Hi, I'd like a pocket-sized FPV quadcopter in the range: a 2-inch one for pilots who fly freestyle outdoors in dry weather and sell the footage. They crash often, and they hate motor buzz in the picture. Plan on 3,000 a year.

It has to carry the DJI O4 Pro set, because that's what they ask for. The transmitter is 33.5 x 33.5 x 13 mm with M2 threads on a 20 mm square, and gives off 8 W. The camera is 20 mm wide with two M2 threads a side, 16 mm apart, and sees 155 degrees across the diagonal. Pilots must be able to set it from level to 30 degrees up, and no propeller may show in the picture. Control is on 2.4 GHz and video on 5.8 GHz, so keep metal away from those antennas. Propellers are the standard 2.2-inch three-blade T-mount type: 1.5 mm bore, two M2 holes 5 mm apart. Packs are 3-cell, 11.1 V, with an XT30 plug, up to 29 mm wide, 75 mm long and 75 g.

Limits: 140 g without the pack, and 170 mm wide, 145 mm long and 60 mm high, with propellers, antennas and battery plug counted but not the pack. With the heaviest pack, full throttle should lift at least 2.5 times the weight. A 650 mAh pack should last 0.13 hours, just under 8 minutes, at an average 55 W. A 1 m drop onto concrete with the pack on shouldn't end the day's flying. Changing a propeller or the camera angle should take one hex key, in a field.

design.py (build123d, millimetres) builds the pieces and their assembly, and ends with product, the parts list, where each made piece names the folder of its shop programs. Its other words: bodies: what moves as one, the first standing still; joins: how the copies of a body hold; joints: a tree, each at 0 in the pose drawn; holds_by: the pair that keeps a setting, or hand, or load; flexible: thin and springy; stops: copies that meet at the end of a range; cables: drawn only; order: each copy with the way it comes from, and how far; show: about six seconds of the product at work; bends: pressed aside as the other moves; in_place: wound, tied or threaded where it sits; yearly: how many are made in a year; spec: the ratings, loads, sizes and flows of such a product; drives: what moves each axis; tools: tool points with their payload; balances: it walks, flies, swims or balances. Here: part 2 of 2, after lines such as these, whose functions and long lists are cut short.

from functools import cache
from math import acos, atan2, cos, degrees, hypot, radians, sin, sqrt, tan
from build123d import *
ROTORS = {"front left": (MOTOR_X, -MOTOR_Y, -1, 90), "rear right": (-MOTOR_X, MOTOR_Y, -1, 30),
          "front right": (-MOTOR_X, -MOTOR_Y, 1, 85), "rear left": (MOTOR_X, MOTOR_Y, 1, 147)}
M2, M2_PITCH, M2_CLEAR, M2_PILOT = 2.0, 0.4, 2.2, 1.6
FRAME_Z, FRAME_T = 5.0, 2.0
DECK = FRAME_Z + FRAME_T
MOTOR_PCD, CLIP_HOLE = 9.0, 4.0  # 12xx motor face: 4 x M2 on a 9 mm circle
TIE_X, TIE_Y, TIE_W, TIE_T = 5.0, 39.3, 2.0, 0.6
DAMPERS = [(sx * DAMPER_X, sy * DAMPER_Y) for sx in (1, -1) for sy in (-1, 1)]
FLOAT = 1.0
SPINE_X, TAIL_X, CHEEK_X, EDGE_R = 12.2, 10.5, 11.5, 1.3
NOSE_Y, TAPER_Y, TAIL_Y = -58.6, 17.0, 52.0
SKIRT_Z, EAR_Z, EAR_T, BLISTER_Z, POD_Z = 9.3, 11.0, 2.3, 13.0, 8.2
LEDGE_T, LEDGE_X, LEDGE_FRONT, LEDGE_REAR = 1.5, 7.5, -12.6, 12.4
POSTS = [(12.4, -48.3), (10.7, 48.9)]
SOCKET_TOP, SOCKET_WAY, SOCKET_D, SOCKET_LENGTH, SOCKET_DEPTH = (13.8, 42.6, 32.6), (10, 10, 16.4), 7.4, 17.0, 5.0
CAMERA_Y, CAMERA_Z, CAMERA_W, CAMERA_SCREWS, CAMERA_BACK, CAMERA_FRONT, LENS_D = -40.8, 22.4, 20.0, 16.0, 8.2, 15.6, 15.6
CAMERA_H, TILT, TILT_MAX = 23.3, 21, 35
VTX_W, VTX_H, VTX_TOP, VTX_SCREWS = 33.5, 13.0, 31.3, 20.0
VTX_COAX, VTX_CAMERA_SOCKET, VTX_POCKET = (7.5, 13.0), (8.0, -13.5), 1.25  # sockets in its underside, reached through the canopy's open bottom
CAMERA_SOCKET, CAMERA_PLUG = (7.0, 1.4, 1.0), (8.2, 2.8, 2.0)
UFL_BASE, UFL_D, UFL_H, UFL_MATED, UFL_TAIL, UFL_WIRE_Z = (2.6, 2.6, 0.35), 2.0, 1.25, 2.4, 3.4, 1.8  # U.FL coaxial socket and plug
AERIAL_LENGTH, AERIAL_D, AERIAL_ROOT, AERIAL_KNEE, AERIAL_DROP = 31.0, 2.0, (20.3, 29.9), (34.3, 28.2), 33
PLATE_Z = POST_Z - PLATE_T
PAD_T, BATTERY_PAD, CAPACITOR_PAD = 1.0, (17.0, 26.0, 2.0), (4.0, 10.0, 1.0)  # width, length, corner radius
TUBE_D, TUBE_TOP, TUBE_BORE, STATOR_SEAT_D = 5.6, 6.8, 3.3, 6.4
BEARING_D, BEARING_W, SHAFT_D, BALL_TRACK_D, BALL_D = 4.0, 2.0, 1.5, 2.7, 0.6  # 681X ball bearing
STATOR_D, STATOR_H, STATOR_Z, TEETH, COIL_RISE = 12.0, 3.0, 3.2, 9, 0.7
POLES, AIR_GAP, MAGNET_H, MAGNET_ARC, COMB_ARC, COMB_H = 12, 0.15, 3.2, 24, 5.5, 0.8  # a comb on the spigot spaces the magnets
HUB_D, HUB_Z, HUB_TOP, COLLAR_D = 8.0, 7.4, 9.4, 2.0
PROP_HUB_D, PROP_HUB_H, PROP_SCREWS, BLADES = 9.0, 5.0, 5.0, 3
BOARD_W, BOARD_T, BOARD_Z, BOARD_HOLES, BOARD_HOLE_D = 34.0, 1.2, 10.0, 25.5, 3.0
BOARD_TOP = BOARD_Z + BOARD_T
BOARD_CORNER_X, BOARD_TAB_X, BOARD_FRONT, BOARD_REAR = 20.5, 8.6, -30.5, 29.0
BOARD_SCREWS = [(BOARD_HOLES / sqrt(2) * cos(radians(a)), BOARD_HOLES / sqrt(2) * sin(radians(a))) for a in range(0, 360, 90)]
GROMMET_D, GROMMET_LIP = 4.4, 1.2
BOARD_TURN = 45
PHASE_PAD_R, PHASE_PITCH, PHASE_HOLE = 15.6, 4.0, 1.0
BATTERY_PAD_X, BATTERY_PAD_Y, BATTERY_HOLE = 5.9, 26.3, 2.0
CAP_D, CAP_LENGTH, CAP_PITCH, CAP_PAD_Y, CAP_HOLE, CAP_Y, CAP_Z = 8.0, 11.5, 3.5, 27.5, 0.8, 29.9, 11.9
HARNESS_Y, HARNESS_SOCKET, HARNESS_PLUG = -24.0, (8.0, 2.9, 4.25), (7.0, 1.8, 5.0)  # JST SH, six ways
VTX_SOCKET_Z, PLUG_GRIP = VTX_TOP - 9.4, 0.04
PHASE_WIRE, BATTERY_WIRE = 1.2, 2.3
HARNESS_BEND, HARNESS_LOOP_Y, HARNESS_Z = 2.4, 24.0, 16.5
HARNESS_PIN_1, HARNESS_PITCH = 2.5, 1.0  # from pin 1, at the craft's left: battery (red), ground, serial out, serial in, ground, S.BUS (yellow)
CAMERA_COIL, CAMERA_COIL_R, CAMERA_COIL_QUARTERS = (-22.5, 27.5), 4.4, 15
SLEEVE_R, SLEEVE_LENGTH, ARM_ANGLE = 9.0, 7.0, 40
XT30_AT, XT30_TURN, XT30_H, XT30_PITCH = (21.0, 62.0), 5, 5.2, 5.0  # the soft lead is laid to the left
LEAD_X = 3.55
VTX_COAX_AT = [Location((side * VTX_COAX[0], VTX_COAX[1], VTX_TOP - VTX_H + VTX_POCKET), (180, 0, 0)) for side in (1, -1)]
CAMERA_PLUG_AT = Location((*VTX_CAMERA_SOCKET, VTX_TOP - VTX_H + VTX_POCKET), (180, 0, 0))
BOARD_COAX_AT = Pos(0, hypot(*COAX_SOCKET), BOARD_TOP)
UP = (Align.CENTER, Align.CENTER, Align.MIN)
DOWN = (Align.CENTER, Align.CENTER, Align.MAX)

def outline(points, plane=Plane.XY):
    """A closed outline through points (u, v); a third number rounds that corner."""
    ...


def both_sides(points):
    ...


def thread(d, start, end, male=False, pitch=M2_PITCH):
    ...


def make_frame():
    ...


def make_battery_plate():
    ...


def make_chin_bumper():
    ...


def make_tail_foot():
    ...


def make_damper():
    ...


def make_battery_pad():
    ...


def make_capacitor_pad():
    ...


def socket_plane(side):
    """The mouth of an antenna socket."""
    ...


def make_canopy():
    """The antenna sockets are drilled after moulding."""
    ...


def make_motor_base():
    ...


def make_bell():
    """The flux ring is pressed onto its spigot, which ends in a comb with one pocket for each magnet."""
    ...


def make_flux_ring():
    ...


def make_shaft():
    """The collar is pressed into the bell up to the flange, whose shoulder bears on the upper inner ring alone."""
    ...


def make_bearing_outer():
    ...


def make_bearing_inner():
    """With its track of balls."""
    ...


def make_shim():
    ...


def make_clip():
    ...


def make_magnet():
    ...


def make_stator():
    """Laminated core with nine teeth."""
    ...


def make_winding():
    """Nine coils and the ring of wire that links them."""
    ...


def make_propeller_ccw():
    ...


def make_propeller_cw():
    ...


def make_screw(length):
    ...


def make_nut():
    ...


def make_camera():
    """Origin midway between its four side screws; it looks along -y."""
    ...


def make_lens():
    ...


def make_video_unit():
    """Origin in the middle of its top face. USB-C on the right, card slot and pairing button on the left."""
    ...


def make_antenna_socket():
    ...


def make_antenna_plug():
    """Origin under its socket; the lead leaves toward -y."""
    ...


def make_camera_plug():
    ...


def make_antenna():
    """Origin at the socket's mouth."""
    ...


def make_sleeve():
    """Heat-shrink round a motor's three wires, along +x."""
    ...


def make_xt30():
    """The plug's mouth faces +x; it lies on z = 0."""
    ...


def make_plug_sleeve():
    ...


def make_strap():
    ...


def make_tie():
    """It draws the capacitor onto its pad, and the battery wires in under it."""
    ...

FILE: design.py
def aerial_line():
    """Root, knee and tip (y, z) of the receiver antenna."""
    rest = AERIAL_LENGTH - (Vector(AERIAL_KNEE) - Vector(AERIAL_ROOT)).length
    return AERIAL_ROOT, AERIAL_KNEE, (AERIAL_KNEE[0] + rest * cos(radians(AERIAL_DROP)), AERIAL_KNEE[1] - rest * sin(radians(AERIAL_DROP)))


@cache
def make_receiver_antenna():
    """The lead's bared core in its soft sleeve."""
    with BuildPart() as aerial:
        with BuildLine() as way:
            FilletPolyline(*[(0, *at) for at in aerial_line()], radius=3 * AERIAL_D)
        with BuildSketch(Plane(way.wire() @ 0, z_dir=way.wire() % 0)):
            Circle(AERIAL_D / 2)
        sweep()
    return aerial.part


# ---------------------------------------------------------------- control board

def on_board(x, y):
    """A place of the craft in the board's own, turned coordinates."""
    a = radians(BOARD_TURN)
    return x * cos(a) + y * sin(a), y * cos(a) - x * sin(a)


def phase_pads(x, y):
    """The three solder pads on the board edge that faces the motor at x, y."""
    sx, sy = x / abs(x), y / abs(y)
    return [((sx * PHASE_PAD_R + sx * k * PHASE_PITCH) / sqrt(2), (sy * PHASE_PAD_R - sy * k * PHASE_PITCH) / sqrt(2)) for k in (-1, 0, 1)]


def board_outline():
    reach = BOARD_W / sqrt(2)
    flank = [(BOARD_TAB_X, BOARD_TAB_X - reach, 1.5), (BOARD_CORNER_X, BOARD_CORNER_X - reach, 2)]
    half = [(BOARD_TAB_X, BOARD_FRONT, 1.5), *flank, *[(x, -y, r) for x, y, r in flank[::-1]], (BOARD_TAB_X, BOARD_REAR, 1.5)]
    return outline([(*on_board(x, y), r) for x, y, r in both_sides(half)])


@cache
def make_control_board():
    holes = [(BOARD_HOLE_D, BOARD_SCREWS), (PHASE_HOLE, [p for x, y, *_ in ROTORS.values() for p in phase_pads(x, y)]),
             (BATTERY_HOLE, both_sides([(BATTERY_PAD_X, BATTERY_PAD_Y)])), (CAP_HOLE, both_sides([(CAP_PITCH / 2, CAP_PAD_Y)]))]
    with BuildPart() as board:
        extrude(board_outline(), amount=BOARD_T)
        for d, places in holes:
            with Locations(*[on_board(*p) for p in places]):
                Hole(d / 2)
    return board.part


@cache
def make_grommet():
    r, neck, low, high = GROMMET_D / 2, BOARD_HOLE_D / 2, BOARD_Z - DECK, BOARD_TOP - DECK
    section = [(1.05, 0), (r, 0, 0.4), (r, low), (neck, low), (neck, high), (r, high), (r, high + GROMMET_LIP, 0.4), (1.05, high + GROMMET_LIP)]
    with BuildPart() as grommet:
        revolve(outline(section, Plane.XZ), Axis.Z)
    return grommet.part


@cache
def make_capacitor():
    """Origin on its axis at the lead end; the leads are bent down into the board."""
    reach = CAP_PAD_Y - CAP_Y
    with BuildPart() as capacitor:
        Cylinder(CAP_D / 2, CAP_LENGTH, rotation=(-90, 0, 0), align=UP)
        fillet(capacitor.edges().filter_by(GeomType.CIRCLE), 0.5)
        for x in (CAP_PITCH / 2, -CAP_PITCH / 2):
            with BuildLine():
                FilletPolyline((x, 0.5, 0), (x, reach, 0), (x, reach, BOARD_Z - CAP_Z - 0.6), radius=0.7)
            with BuildSketch(Plane((x, 0.5, 0), z_dir=(0, -1, 0))):
                Circle(0.3)
            sweep()
    return capacitor.part


@cache
def make_harness_socket():
    with BuildPart() as socket:
        Box(*HARNESS_SOCKET, align=UP)
        with Locations((0, 0, HARNESS_SOCKET[2])):
            Box(HARNESS_PLUG[0] - PLUG_GRIP, HARNESS_PLUG[1], 3, align=DOWN, mode=Mode.SUBTRACT)
    return socket.part


@cache
def make_harness_plug():
    with BuildPart() as plug:
        Box(*HARNESS_PLUG, align=UP)
        chamfer(plug.faces().sort_by(Axis.Z)[0].edges(), 0.3)
        with Locations((0, 0, HARNESS_PLUG[2])):
            Box(HARNESS_PLUG[0] + 1, HARNESS_PLUG[1] + 1, 1, align=DOWN)
    return plug.part


def arm(x, y):
    """The direction from the motor at x, y along its arm."""
    return Rot(Z=degrees(atan2(-y / abs(y) * sin(radians(ARM_ANGLE)), -x / abs(x) * cos(radians(ARM_ANGLE)))))


CAMERA_AT = Pos(0, CAMERA_Y, CAMERA_Z) * Rot(X=-TILT)
PLUG_AT = Pos(*XT30_AT) * Rot(Z=XT30_TURN)
SLEEVE_Z = DECK + (PHASE_WIRE + 0.8) / 2

if __name__ == "__main__":
    motors = [Pos(x, y, DECK) for x, y, *_ in ROTORS.values()]
    bells = [Pos(x, y, DECK) * Rot(Z=turn) for x, y, _, turn in ROTORS.values()]
    races = [at * Pos(0, 0, z) for at in motors for z in (0, TUBE_TOP - BEARING_W)]
    from_below = Rot(X=180)
    assembly = Compound(children=[
        Pos(0, 0, FRAME_Z) * make_frame(),  # Frame-1
        *[at * make_motor_base() for at in motors],  # Motor base
        *[at * make_stator() for at in motors],  # Stator core
        *[at * make_winding() for at in motors],  # Stator winding
        *[at * make_bearing_outer() for at in races],  # Bearing outer ring
        *[at * make_bearing_inner() for at in races],  # Bearing inner ring
        *[at * make_bell() for at in bells],  # Bell
        *[at * make_flux_ring() for at in bells],  # Flux ring
        *[at * Rot(Z=360 * k / POLES) * make_magnet() for at in bells for k in range(0, POLES, 2)],  # North magnet
        *[at * Rot(Z=360 * k / POLES) * make_magnet() for at in bells for k in range(1, POLES, 2)],  # South magnet
        *[at * make_shaft() for at in bells],  # Motor shaft
        *[at * make_shim() for at in motors],  # Shaft washer
        *[at * make_clip() for at in motors],  # Shaft clip
        *[at * hole * Pos(0, 0, -FRAME_T) * from_below * make_screw(4) for at in motors for hole in PolarLocations(MOTOR_PCD / 2, 4)],  # Motor screw
        *[Pos(x, y, SLEEVE_Z) * arm(x, y) * Pos(SLEEVE_R, 0, 0) * make_sleeve() for x, y, *_ in ROTORS.values()],  # Motor lead sleeve
        *[at * Pos(0, 0, HUB_TOP) * make_propeller_cw() for at in bells[:2]],  # Propeller CW
        *[at * Pos(0, 0, HUB_TOP) * make_propeller_ccw() for at in bells[2:]],  # Propeller CCW
        *[at * Pos(0, s * PROP_SCREWS / 2, HUB_TOP + PROP_HUB_H) * make_screw(7) for at in bells for s in (1, -1)],  # Propeller screw
        Pos(0, 0, BOARD_Z) * Rot(Z=BOARD_TURN) * make_control_board(),  # Control board-1
        *[Pos(x, y, DECK) * make_grommet() for x, y in BOARD_SCREWS],  # Grommet
        *[Pos(x, y, FRAME_Z) * from_below * make_screw(10) for x, y in BOARD_SCREWS],  # Board screw
        *[Pos(x, y, BOARD_TOP + GROMMET_LIP) * make_nut() for x, y in BOARD_SCREWS],  # Board nut
        Pos(0, CAP_Y, CAP_Z) * make_capacitor(),  # Capacitor-1
        Pos(0, CAP_Y + CAP_LENGTH - CAPACITOR_PAD[1] / 2, DECK) * make_capacitor_pad(),  # Capacitor pad-1
        Pos(0, HARNESS_Y, BOARD_TOP) * make_harness_socket(),  # Harness socket-1
        Pos(0, HARNESS_Y, BOARD_TOP + HARNESS_SOCKET[2] - 3) * make_harness_plug(),  # Harness plug-1
        Pos(0, VTX_W / 2 - 3, VTX_SOCKET_Z) * Rot(X=-90) * make_harness_plug(),  # Harness plug-2
        BOARD_COAX_AT * Rot(Z=BOARD_TURN) * make_antenna_socket(),  # Antenna socket-1
        *[at * make_antenna_plug() for at in (*VTX_COAX_AT, BOARD_COAX_AT)],  # Antenna plug
        CAMERA_PLUG_AT * make_camera_plug(),  # Camera plug-1
        Location() * make_receiver_antenna(),  # Receiver antenna-1
        Pos(0, TIE_Y, 0) * make_tie(),  # Cable tie-1
        PLUG_AT * make_xt30(),  # Battery plug-1
        *[PLUG_AT * Pos(0, s * XT30_PITCH / 2, XT30_H / 2) * make_plug_sleeve() for s in (1, -1)],  # Plug sleeve
        *[Pos(x, y, DECK) * make_damper() for x, y in DAMPERS],  # Damper
        Location() * make_canopy(),  # Canopy-1
        Pos(0, 0, VTX_TOP) * make_video_unit(),  # Video unit-1
        *[Pos(0, 0, VTX_TOP + LEDGE_T) * at * make_screw(4) for at in GridLocations(VTX_SCREWS, VTX_SCREWS, 2, 2)],  # Video unit screw
        *[Location(socket_plane(s)) * make_antenna() for s in (1, -1)],  # Video antenna
        CAMERA_AT * make_camera(),  # Camera-1
        CAMERA_AT * make_lens(),  # Lens-1
        *[CAMERA_AT * Pos(s * CHEEK_X, 0, z * CAMERA_SCREWS / 2) * Rot(Y=s * 90) * make_screw(4) for s in (1, -1) for z in (1, -1)],  # Camera screw
        Pos(0, 0, PLATE_Z) * make_battery_plate(),  # Battery plate-1
        Pos(0, 0, PLATE_Z - PAD_T) * make_battery_pad(),  # Battery pad-1
        Location() * make_strap(),  # Battery strap-1
        Location() * make_chin_bumper(),  # Chin bumper-1
        Location() * make_tail_foot(),  # Tail foot-1
        *[Pos(s * x, y, PLATE_Z) * from_below * make_screw(7) for x, y in POSTS for s in (1, -1)],  # Post screw
    ])


# ---------------------------------------------------------------- product

def copies(name, first, count=1):
    return [f"{name}-{first + k}" for k in range(count)]


def button_screw(length, pitch=M2_PITCH):
    kind = "with nylon locking patch" if pitch > 0 else "thread-forming"
    return {"bought": f"hex socket button head screw M2x{length}, {kind}", "material": "alloy steel 42CrMo4", "finish": "nickel", "threads": [thread(M2, (0, 0, 0), (0, 0, -length), True, pitch)]}


def xyz(at, x=0.0, y=0.0, z=0.0):
    return list((at * Pos(x, y, z)).position)


def way(at, x, y, z):
    return list((at * Pos(x, y, z)).position - at.position)


def propeller_name(k):
    return f"Propeller CW-{k}" if k < 3 else f"Propeller CCW-{k - 2}"


def magnets(k, *poles):
    return [magnet for pole in poles for magnet in copies(f"{pole} magnet", POLES // 2 * (k - 1) + 1, POLES // 2)]


def rotor_copies(k):
    return [f"Bell-{k}", f"Flux ring-{k}", f"Motor shaft-{k}", f"Shaft washer-{k}", f"Shaft clip-{k}", propeller_name(k),
            *magnets(k, "North", "South"), *copies("Bearing inner ring", 2 * k - 1, 2), *copies("Propeller screw", 2 * k - 1, 2)]


def motor_joins(k):
    return [[f"Stator core-{k}", f"Motor base-{k}", "glue"], [f"Flux ring-{k}", f"Bell-{k}", "press"], [f"Motor shaft-{k}", f"Bell-{k}", "press"],
            [f"Shaft clip-{k}", f"Motor shaft-{k}", "snap"],
            *[[ring, f"Motor base-{k}", "press"] for ring in copies("Bearing outer ring", 2 * k - 1, 2)],
            *[[magnet, f"Flux ring-{k}", "glue"] for magnet in magnets(k, "North", "South")]]


def put(names, x, y, z, travel):
    return {"put": names, "from": [x, y, z], "travel": travel}


def motor_steps(k):
    # Each finished bell is spun and trimmed to grade G6.3 with putty under its magnets; the shop has no balancing machine
    bearing = lambda n: [f"Bearing outer ring-{n}", f"Bearing inner ring-{n}"]
    return [{"group": f"bell {k}", "steps": [{"put": [f"Bell-{k}"]}, put([f"Motor shaft-{k}"], 0, 0, -1, 14), put([f"Flux ring-{k}"], 0, 0, -1, 12),
                                             put(magnets(k, "North"), 0, 0, -1, 6), put(magnets(k, "South"), 0, 0, -1, 6)]},
            {"group": f"motor {k}", "steps": [{"put": [f"Motor base-{k}"]}, put(bearing(2 * k - 1), 0, 0, -1, 4), put(bearing(2 * k), 0, 0, 1, 4),
                                              put([f"Stator core-{k}", f"Stator winding-{k}"], 0, 0, 1, 7), put([f"@bell {k}"], 0, 0, 1, 11),
                                              put([f"Shaft washer-{k}"], 0, 0, -1, 3), put([f"Shaft clip-{k}"], -1, 0, 0, 4)]},
            put([f"@motor {k}"], 0, 0, 1, 12), put(copies("Motor screw", 4 * k - 3, 4), 0, 0, -1, 7)]


def phase_wires(x, y):
    """From the winding through the sleeve, along the arm and up to the board."""
    at, hand = Pos(x, y, SLEEVE_Z) * arm(x, y), 1 if x * y < 0 else -1
    inward = [-x / abs(x), -y / abs(y), 0]
    return [{"d": PHASE_WIRE, "finish": "black rubber", "through": [
        ["frame", xyz(at, 4.9, k * hand * -0.9, 1.2), way(at, 1, 0, -0.3)],
        ["frame", xyz(at, SLEEVE_R, k * hand * -PHASE_WIRE), way(at, 1, 0, 0)],
        ["frame", xyz(at, SLEEVE_R + SLEEVE_LENGTH, k * hand * -PHASE_WIRE), way(at, 1, 0, 0)],
        ["frame", xyz(at, 28, k * hand * -(PHASE_WIRE + 0.2), 0.2), way(at, 1, 0, 0.1)],
        ["frame", [*pad, BOARD_TOP + PHASE_WIRE / 2], [*inward[:2], -0.15]]]} for k, pad in zip((-1, 0, 1), phase_pads(x, y))]


def battery_wire(side, colour):
    low = DECK + BATTERY_WIRE / 2
    return {"d": BATTERY_WIRE, "finish": colour, "through": [
        ["frame", [side * BATTERY_PAD_X, BATTERY_PAD_Y, BOARD_TOP + BATTERY_WIRE / 2], [0, 1, 0.1]],
        ["frame", [side * 5.3, CAP_Y + 3.5, BOARD_TOP - 0.6], [side * -0.25, 1, -0.6]],
        ["frame", [side * LEAD_X, TIE_Y, low], [side * -0.15, 1, -0.05]],
        ["frame", [side * 2.6 + 0.3, TAIL_Y - 1.4, low], [0.18, 1, -0.18]],
        ["frame", xyz(PLUG_AT, -7, -side * XT30_PITCH / 2, XT30_H / 2), way(PLUG_AT, 1, 0, 0)],
        ["frame", xyz(PLUG_AT, 0, -side * XT30_PITCH / 2, XT30_H / 2), way(PLUG_AT, 1, 0, 0)]]}


def coax_tail(body, at, sense):
    """Where a lead leaves (1) or enters (-1) the U.FL plug at at."""
    return [body, xyz(at, 0, -UFL_TAIL, UFL_WIRE_Z), way(at, 0, -sense, 0)]


def antenna_coax(side, plug):
    """Plug first through the socket's bore, and in a sag to the video unit's underside."""
    at = Location(socket_plane(side))
    return {"d": 1.1, "finish": "black rubber", "through": [
        ["canopy", xyz(at, z=-SOCKET_DEPTH), way(at, 0, 0, -1)], ["canopy", xyz(at, z=-12), way(at, 0, 0, -1)],
        ["canopy", [side * VTX_COAX[0], 27, HARNESS_Z], [0, -1, 0]], coax_tail("canopy", plug, -1)]}


def receiver_coax():
    """65 mm: a loop under the video unit lets the canopy lift off. Its screen drops square from the antenna, as its counterpoise."""
    x, low = -5.2, BOARD_TOP + 3
    return {"d": 0.8, "finish": "grey rubber", "through": [
        coax_tail("frame", BOARD_COAX_AT, 1), ["frame", [0, -5, low], [0, -1, 0]], ["frame", [x / 2, x / 2 - 5, low], [-1, 0, 0]], ["frame", [x, -5, low], [0, 1, 0]],
        ["frame", [x, 16, low], [0, 1, 0]], ["canopy", [x, 19.6, low + 4], [0, 0, 1]], ["canopy", [-3.2, 17.6, AERIAL_ROOT[1] - 3.2], [0.55, -0.1, 0.85]],
        ["canopy", [0, *AERIAL_ROOT], [0.15, 1, 0]]]}


def harness_wire(k, colour):
    """64 mm: under the video unit and in a loop to its back, so that the board's end is plugged with the canopy's nose lifted."""
    x, r, top = HARNESS_PIN_1 - k * HARNESS_PITCH, HARNESS_BEND, BOARD_TOP + HARNESS_SOCKET[2] - 3 + HARNESS_PLUG[2]
    loop = (VTX_SOCKET_Z - HARNESS_Z) / 2
    return {"d": 0.7, "finish": colour, "through": [
        ["frame", [x, HARNESS_Y, top], [0, 0, 1]], ["frame", [x, HARNESS_Y + r, top + r], [0, 1, 0]], ["frame", [x, HARNESS_Y + 1.87 * r, top + r / 2], [0, 0.5, -0.87]],
        ["frame", [x, HARNESS_Y + 3 * r, top - 0.4], [0, 1, -0.2]], ["canopy", [x, -8, HARNESS_Z], [0, 1, 0]], ["canopy", [x, HARNESS_LOOP_Y, HARNESS_Z], [0, 1, 0]],
        ["canopy", [x, HARNESS_LOOP_Y + loop, HARNESS_Z + loop], [0, 0, 1]], ["canopy", [x, HARNESS_LOOP_Y, VTX_SOCKET_Z], [0, -1, 0]],
        ["canopy", [x, VTX_W / 2 - 3 + HARNESS_PLUG[2], VTX_SOCKET_Z], [0, -1, 0]]]}


def camera_lead():
    """130 mm, coiled behind the camera, so that it tilts and comes out without unplugging."""
    start, pitch = -5, (VTX_CAMERA_SOCKET[0] + 5) / CAMERA_COIL_QUARTERS
    turns = [Pos(start + k * pitch, *CAMERA_COIL) * Rot(X=90 * k) for k in range(CAMERA_COIL_QUARTERS + 1)]
    return {"d": 1.3, "finish": "black rubber", "through": [
        ["camera", xyz(CAMERA_AT, start, CAMERA_BACK, 5), way(CAMERA_AT, 0, 1, 0)], *[["canopy", xyz(at, z=-CAMERA_COIL_R), way(at, 0.12, 1, 0)] for at in turns],
        ["canopy", xyz(CAMERA_PLUG_AT, 0, 5, 1.5), [0, 1, 0]], ["canopy", xyz(CAMERA_PLUG_AT, 0, CAMERA_PLUG[1] / 2, 1.5), [0, 1, 0]]]}


def propeller_piece(sense):
    return {"bought": f"three-blade propeller 2.2 inch, T-mount, {sense}", "material": "PC", "finish": "#a9a6a6 plastic"}


def magnet_piece(pole):
    return {"bought": f"neodymium arc magnet N52SH 2.9 x 3.2 x 0.8, {pole} pole inward", "finish": "nickel", "grams": 0.05}


O4_CAMERA = {"bought": "DJI O4 Pro camera, 1/1.3 inch, 155 degrees"}
STATOR = {"bought": "wound brushless motor stator 1203, 9 slots, 8000 rpm per volt, 11.1 V 45 W continuous, 80 W peak"}
BEARING = {"bought": "shielded ball bearing 681XZZ 1.5 x 4 x 2", "material": "bearing steel 100Cr6", "finish": "steel"}
EACH = range(1, len(ROTORS) + 1)

product = {
    "name": "FPV quadcopter",
    "yearly": 3000,
    "pieces": {
        "Frame": {"folder": "frame", "material": "aluminium 7075-T6", "finish": "#1d1d1f anodised"},
        "Battery plate": {"folder": "battery_plate", "material": "aluminium 7075-T6", "finish": "#1d1d1f anodised"},
        "Canopy": {"folder": "canopy", "material": "PA6", "finish": "#f6f6f4 plastic"},
        "Chin bumper": {"folder": "chin_bumper", "material": "TPU", "finish": "black plastic"},
        "Tail foot": {"folder": "tail_foot", "material": "TPU", "finish": "black plastic"},
        "Damper": {"folder": "damper", "material": "silicone", "finish": "black rubber"},
        "Battery pad": {"folder": "battery_pad", "material": "rubber EPDM", "finish": "black rubber"},
        "Capacitor pad": {"folder": "capacitor_pad", "material": "rubber EPDM", "finish": "black rubber"},
        "Motor base": {"folder": "motor_base", "material": "aluminium 6061-T6", "finish": "#1d1d1f anodised"},
        "Bell": {"folder": "bell", "material": "aluminium 6061-T6", "finish": "dark grey anodised aluminium"},
        "Flux ring": {"folder": "flux_ring", "material": "mild steel S235", "finish": "blackened steel"},
        "Motor shaft": {"folder": "motor_shaft", "material": "stainless steel 420", "finish": "steel"},
        "Control board": {"folder": "control_board", "material": "FR4", "finish": "black plastic"},
        "Stator core": {**STATOR, "material": "electrical steel M270-35A", "finish": "#1f4a36 paint", "grams": 1.0},
        "Stator winding": {**STATOR, "material": "copper", "finish": "#9a401c paint", "grams": 0.7},
        "Bearing outer ring": BEARING,
        "Bearing inner ring": BEARING,
        "North magnet": magnet_piece("north"),
        "South magnet": magnet_piece("south"),
        "Propeller CW": propeller_piece("clockwise"),
        "Propeller CCW": propeller_piece("anticlockwise"),
        "Shaft washer": {"bought": "brass shim washer 1.5 x 2.3 x 0.2", "material": "brass C260", "finish": "brass"},
        "Shaft clip": {"bought": "E-clip DIN 6799 size 1.2", "material": "spring steel", "finish": "blackened steel", "flexible": True},
        "Motor lead sleeve": {"bought": "heat-shrink sleeve 3 mm", "material": "rubber", "finish": "black rubber"},
        "Motor screw": button_screw(4),
        "Propeller screw": button_screw(7),
        "Board screw": button_screw(10),
        "Video unit screw": button_screw(4),
        "Camera screw": button_screw(4),
        "Post screw": button_screw(7, -M2_PITCH),
        "Board nut": {"bought": "nylon hexagon nut M2", "material": "PA6", "finish": "black plastic", "threads": [thread(M2, (0, 0, 0), (0, 0, 1.6))]},
        "Grommet": {"bought": "silicone damping grommet M2", "material": "silicone", "finish": "#3c8fd8 rubber"},
        "Capacitor": {"bought": "low-ESR electrolytic capacitor 330 uF 25 V, 8 x 11.5", "finish": "#3a2a20 plastic", "grams": 1.0},
        "Harness socket": {"bought": "JST SH socket BM06B-SRSS-TB", "material": "PA6", "finish": "white plastic"},
        "Harness plug": {"bought": "JST SH plug SHR-06V-S", "material": "PA6", "finish": "white plastic"},
        "Antenna socket": {"bought": "U.FL coaxial socket", "material": "phosphor bronze", "finish": "brass"},
        "Antenna plug": {"bought": "U.FL coaxial plug, crimped on the antenna's lead", "material": "phosphor bronze", "finish": "brass"},
        "Camera plug": {"bought": "micro-coaxial plug, on the camera's lead", "material": "stainless steel 304", "finish": "steel"},
        "Receiver antenna": {"bought": "2.4 GHz quarter-wave whip antenna, 31 mm, with 65 mm U.FL lead", "material": "rubber", "finish": "black rubber"},
        "Cable tie": {"bought": "cable tie 2 x 60", "material": "PA6", "finish": "black plastic", "flexible": True},
        "Battery plug": {"bought": "XT30U-M battery connector 15 A, 30 A peak, for a 3S 11.1 V pack", "material": "PA6", "finish": "#f9c623 plastic", "grams": 1.0},
        "Plug sleeve": {"bought": "heat-shrink sleeve 4 mm", "material": "rubber", "finish": "black rubber"},
        "Battery strap": {"bought": "hook-and-loop battery strap 10 mm", "material": "fabric", "finish": "black fabric", "grams": 1.2},
        "Video unit": {"bought": "DJI O4 Pro video transmitter, 7.4 to 26.4 V 8 W", "material": "aluminium 6061-T6", "finish": "#242426 paint", "grams": 15.6,
                       "threads": [thread(M2, xyz(at), xyz(at, z=-3.4)) for at in GridLocations(VTX_SCREWS, VTX_SCREWS, 2, 2)]},
        "Camera": {**O4_CAMERA, "material": "aluminium 6061-T6", "finish": "#2b292a paint", "grams": 15.4,
                   "threads": [thread(M2, (s * CAMERA_W / 2, 0, z * CAMERA_SCREWS / 2), (s * (CAMERA_W / 2 - 3.5), 0, z * CAMERA_SCREWS / 2)) for s in (1, -1) for z in (1, -1)]},
        "Lens": {**O4_CAMERA, "material": "glass", "finish": "#0f211e plastic", "grams": 1.0},
        "Video antenna": {"bought": "5.8 GHz sleeved dipole antenna with U.FL lead", "material": "rubber", "finish": "#232325 rubber", "grams": 1.2},
    },
    "bodies": {
        "frame": ["Frame-1"],
        "canopy": ["Canopy-1", "Video unit-1", "Harness plug-2", "Battery plate-1", "Battery pad-1", "Battery strap-1", "Chin bumper-1", "Tail foot-1", "Receiver antenna-1", "Camera plug-1",
                   *copies("Antenna plug", 1, 2), *copies("Video unit screw", 1, 4), *copies("Video antenna", 1, 2), *copies("Post screw", 1, 4)],
        "camera": ["Camera-1", "Lens-1", *copies("Camera screw", 1, 4)],
        **{f"{name} rotor": rotor_copies(k) for k, name in zip(EACH, ROTORS)},
    },
    # Bearings and flux rings also have retaining compound; the plugs hold by their own friction ribs
    "joins": [
        *[join for k in EACH for join in motor_joins(k)],
        ["Capacitor-1", "Control board-1", "solder"], ["Harness socket-1", "Control board-1", "solder"], ["Antenna socket-1", "Control board-1", "solder"],
        ["Harness plug-1", "Harness socket-1", "press"], ["Harness plug-2", "Video unit-1", "press"],
        *[[plug, "Video unit-1", "press"] for plug in ("Camera plug-1", *copies("Antenna plug", 1, 2))], ["Antenna plug-3", "Antenna socket-1", "press"],
        ["Cable tie-1", "Frame-1", "tie"], ["Cable tie-1", "Capacitor-1", "tie"],
        ["Battery pad-1", "Battery plate-1", "glue"], ["Capacitor pad-1", "Frame-1", "glue"],
        ["Chin bumper-1", "Battery plate-1", "snap"], ["Tail foot-1", "Battery plate-1", "snap"], ["Receiver antenna-1", "Canopy-1", "snap"],
        *[[antenna, "Canopy-1", "press"] for antenna in copies("Video antenna", 1, 2)],
    ],
    "joints": [
        *[{"name": name, "type": "hinge", "on": "frame", "moves": f"{name} rotor", "at": [x, y, DECK + STATOR_Z], "axis": [0, 0, 1]} for name, (x, y, *_) in ROTORS.items()],
        {"name": "suspension", "type": "slide", "on": "frame", "moves": "canopy", "at": [0, 0, EAR_Z], "axis": [0, 0, 1], "range": [-FLOAT, FLOAT], "holds_by": ["Damper-1", "Canopy-1"]},
        {"name": "camera tilt", "type": "hinge", "on": "canopy", "moves": "camera", "at": [0, CAMERA_Y, CAMERA_Z], "axis": [-1, 0, 0], "range": [-TILT, TILT_MAX - TILT],
         "holds_by": ["Camera screw-1", "Canopy-1"]},
    ],
    "stops": [{"joint": "camera tilt", "at": at, "between": ["Camera screw-1", "Canopy-1"]} for at in (-TILT, TILT_MAX - TILT)],
    "bends": [[damper, "Canopy-1"] for damper in copies("Damper", 1, 4)],

    # 1.19 mN m per ampere: 4 A continuous in the propeller's wash, 7 A peak. 88,800 rpm without load;
    # at 7 A the propeller turns about 41,000 rpm and gives 1.5 N. Hovering with a 75 g pack takes 0.47 N, 2.6 mN m and 2.2 A a motor.
    "drives": [{"joint": name, "by": [f"Stator core-{k}", f"Flux ring-{k}"], "rated": 0.0048, "peak": 0.0083, "speed": 532800} for k, name in zip(EACH, ROTORS)],
    "tools": [{"on": "Battery plate-1", "at": [0, 0, PLATE_Z], "payload_kg": 0.075}],
    "balances": True,
    # Battery rail: 3S pack, 11.1 V, 30 A peak, by the XT30 and two 18 AWG wires to the board's rear tab. A full pack's 13.05 V sag to 11.4 V at that current (55 milliohms).
    #   A 0.5 milliohm shunt measures it all; the processor counts the charge and holds the throttle to 30 A, and each driver shuts off a stalled motor.
    #   Each motor: its own 20 A three-phase bridge on the board (12 A rms and twelve vias a transistor) and three 26 AWG wires; back-EMF stands for an encoder.
    #   Video unit: 0.7 A and serial data by the six-wire harness; the camera and both antennas by its coaxial leads.
    # 5 V rail: step-down converter on the board, 1 A, or USB, each through its own diode, for the 3.3 V regulator.
    # 3.3 V rail: 0.3 A for processors, gyroscope, barometer, log memory and the receiver, whose antenna has a coaxial lead.
    # No switch, fuse or stop button: the transmitter disarms the bridges, the board watches the pack's voltage, and the XT30 isolates it.
    "cables": [
        *[wire for x, y, *_ in ROTORS.values() for wire in phase_wires(x, y)],
        battery_wire(1, "#e8261c rubber"), battery_wire(-1, "black rubber"), antenna_coax(1, VTX_COAX_AT[0]), antenna_coax(-1, VTX_COAX_AT[1]),
        *[harness_wire(k, f"{colour} rubber") for k, colour in enumerate(("red", "black", "white", "grey", "brown", "yellow"))],
        camera_lead(), receiver_coax(),
    ],
    "order": [
        {"put": ["Frame-1"]},
        *[step for k in EACH for step in motor_steps(k)],
        {"put": copies("Motor lead sleeve", 1, 4), "in_place": "threaded"}, put(["Capacitor pad-1"], 0, 0, 1, 4),
        # Battery lead and motor wires are soldered into their holes, before the board goes on its screws
        {"group": "board", "steps": [{"put": ["Control board-1"]}, put(["Harness socket-1", "Antenna socket-1"], 0, 0, 1, 6), put(["Capacitor-1"], 0, 0, 1, 8), put(copies("Grommet", 1, 4), 0, 0, -1, 7)]},
        put(["Battery plug-1"], 0, 0, 1, 8), put(copies("Plug sleeve", 1, 2), *way(PLUG_AT, -1, 0, 0), 3),
        put(copies("Board screw", 1, 4), 0, 0, -1, 12), put(["@board"], 0, 0, 1, 14), put(copies("Board nut", 1, 4), 0, 0, 1, 5),
        {"put": ["Cable tie-1"], "in_place": "tied"},
        put(copies("Damper", 1, 4), 0, 0, 1, 8),
        {"group": "video unit", "steps": [{"put": ["Video unit-1"]}, put(["Harness plug-2"], 0, 1, 0, 5)]},
        {"group": "canopy", "steps": [
            {"put": ["Canopy-1"]}, put(["Receiver antenna-1"], 0, 0, -1, 24), put(["@video unit"], 0, 0, -1, 30), put(copies("Video unit screw", 1, 4), 0, 0, 1, 8),
            put(["Video antenna-1"], *SOCKET_WAY, 8), put(["Video antenna-2"], -SOCKET_WAY[0], *SOCKET_WAY[1:], 8),
            put(["Camera-1", "Lens-1"], *way(CAMERA_AT, 0, -1, 0), 28), put(copies("Camera screw", 1, 2), 1, 0, 0, 7), put(copies("Camera screw", 3, 2), -1, 0, 0, 7),
            put(["Camera plug-1", *copies("Antenna plug", 1, 2)], 0, 0, -1, 4)]},
        # The finished canopy is held over the frame, nose up, while its two leads are plugged into the board
        put(["Antenna plug-3"], 0, 0, 1, 4), put(["Harness plug-1"], 0, 0, 1, 6),
        put(["@canopy"], 0, 0, 1, 25),
        {"group": "battery plate", "steps": [{"put": ["Battery plate-1"]}, put(["Battery pad-1"], 0, 0, -1, 4), put(["Chin bumper-1", "Tail foot-1"], 0, 0, -1, 12),
                                             {"put": ["Battery strap-1"], "in_place": "wound"}]},
        put(["@battery plate"], 0, 0, -1, 12), put(copies("Post screw", 1, 4), 0, 0, -1, 11),
        put([propeller_name(k) for k in EACH], 0, 0, 1, 8), put(copies("Propeller screw", 1, 8), 0, 0, 1, 10),
    ],
    "show": [
        {"move": {"camera tilt": -TILT}, "seconds": 0.7},
        {"move": {"camera tilt": TILT_MAX - TILT, **{name: sense * 360 for name, (_, _, sense, _) in ROTORS.items()}}, "seconds": 1.3},
        {"move": {"suspension": -FLOAT, **{name: sense * 1800 for name, (_, _, sense, _) in ROTORS.items()}}, "seconds": 1.5, "steady": True},
        {"move": {"suspension": FLOAT, **{name: sense * 3600 for name, (_, _, sense, _) in ROTORS.items()}}, "seconds": 1.5, "steady": True},
        {"move": {"suspension": 0, "camera tilt": 0, **{name: sense * 4320 for name, (_, _, sense, _) in ROTORS.items()}}, "seconds": 1},
    ],
    "spec": {"grams": 118, "volts": 11.1, "watts": 55, "run_hours": 0.13},
}
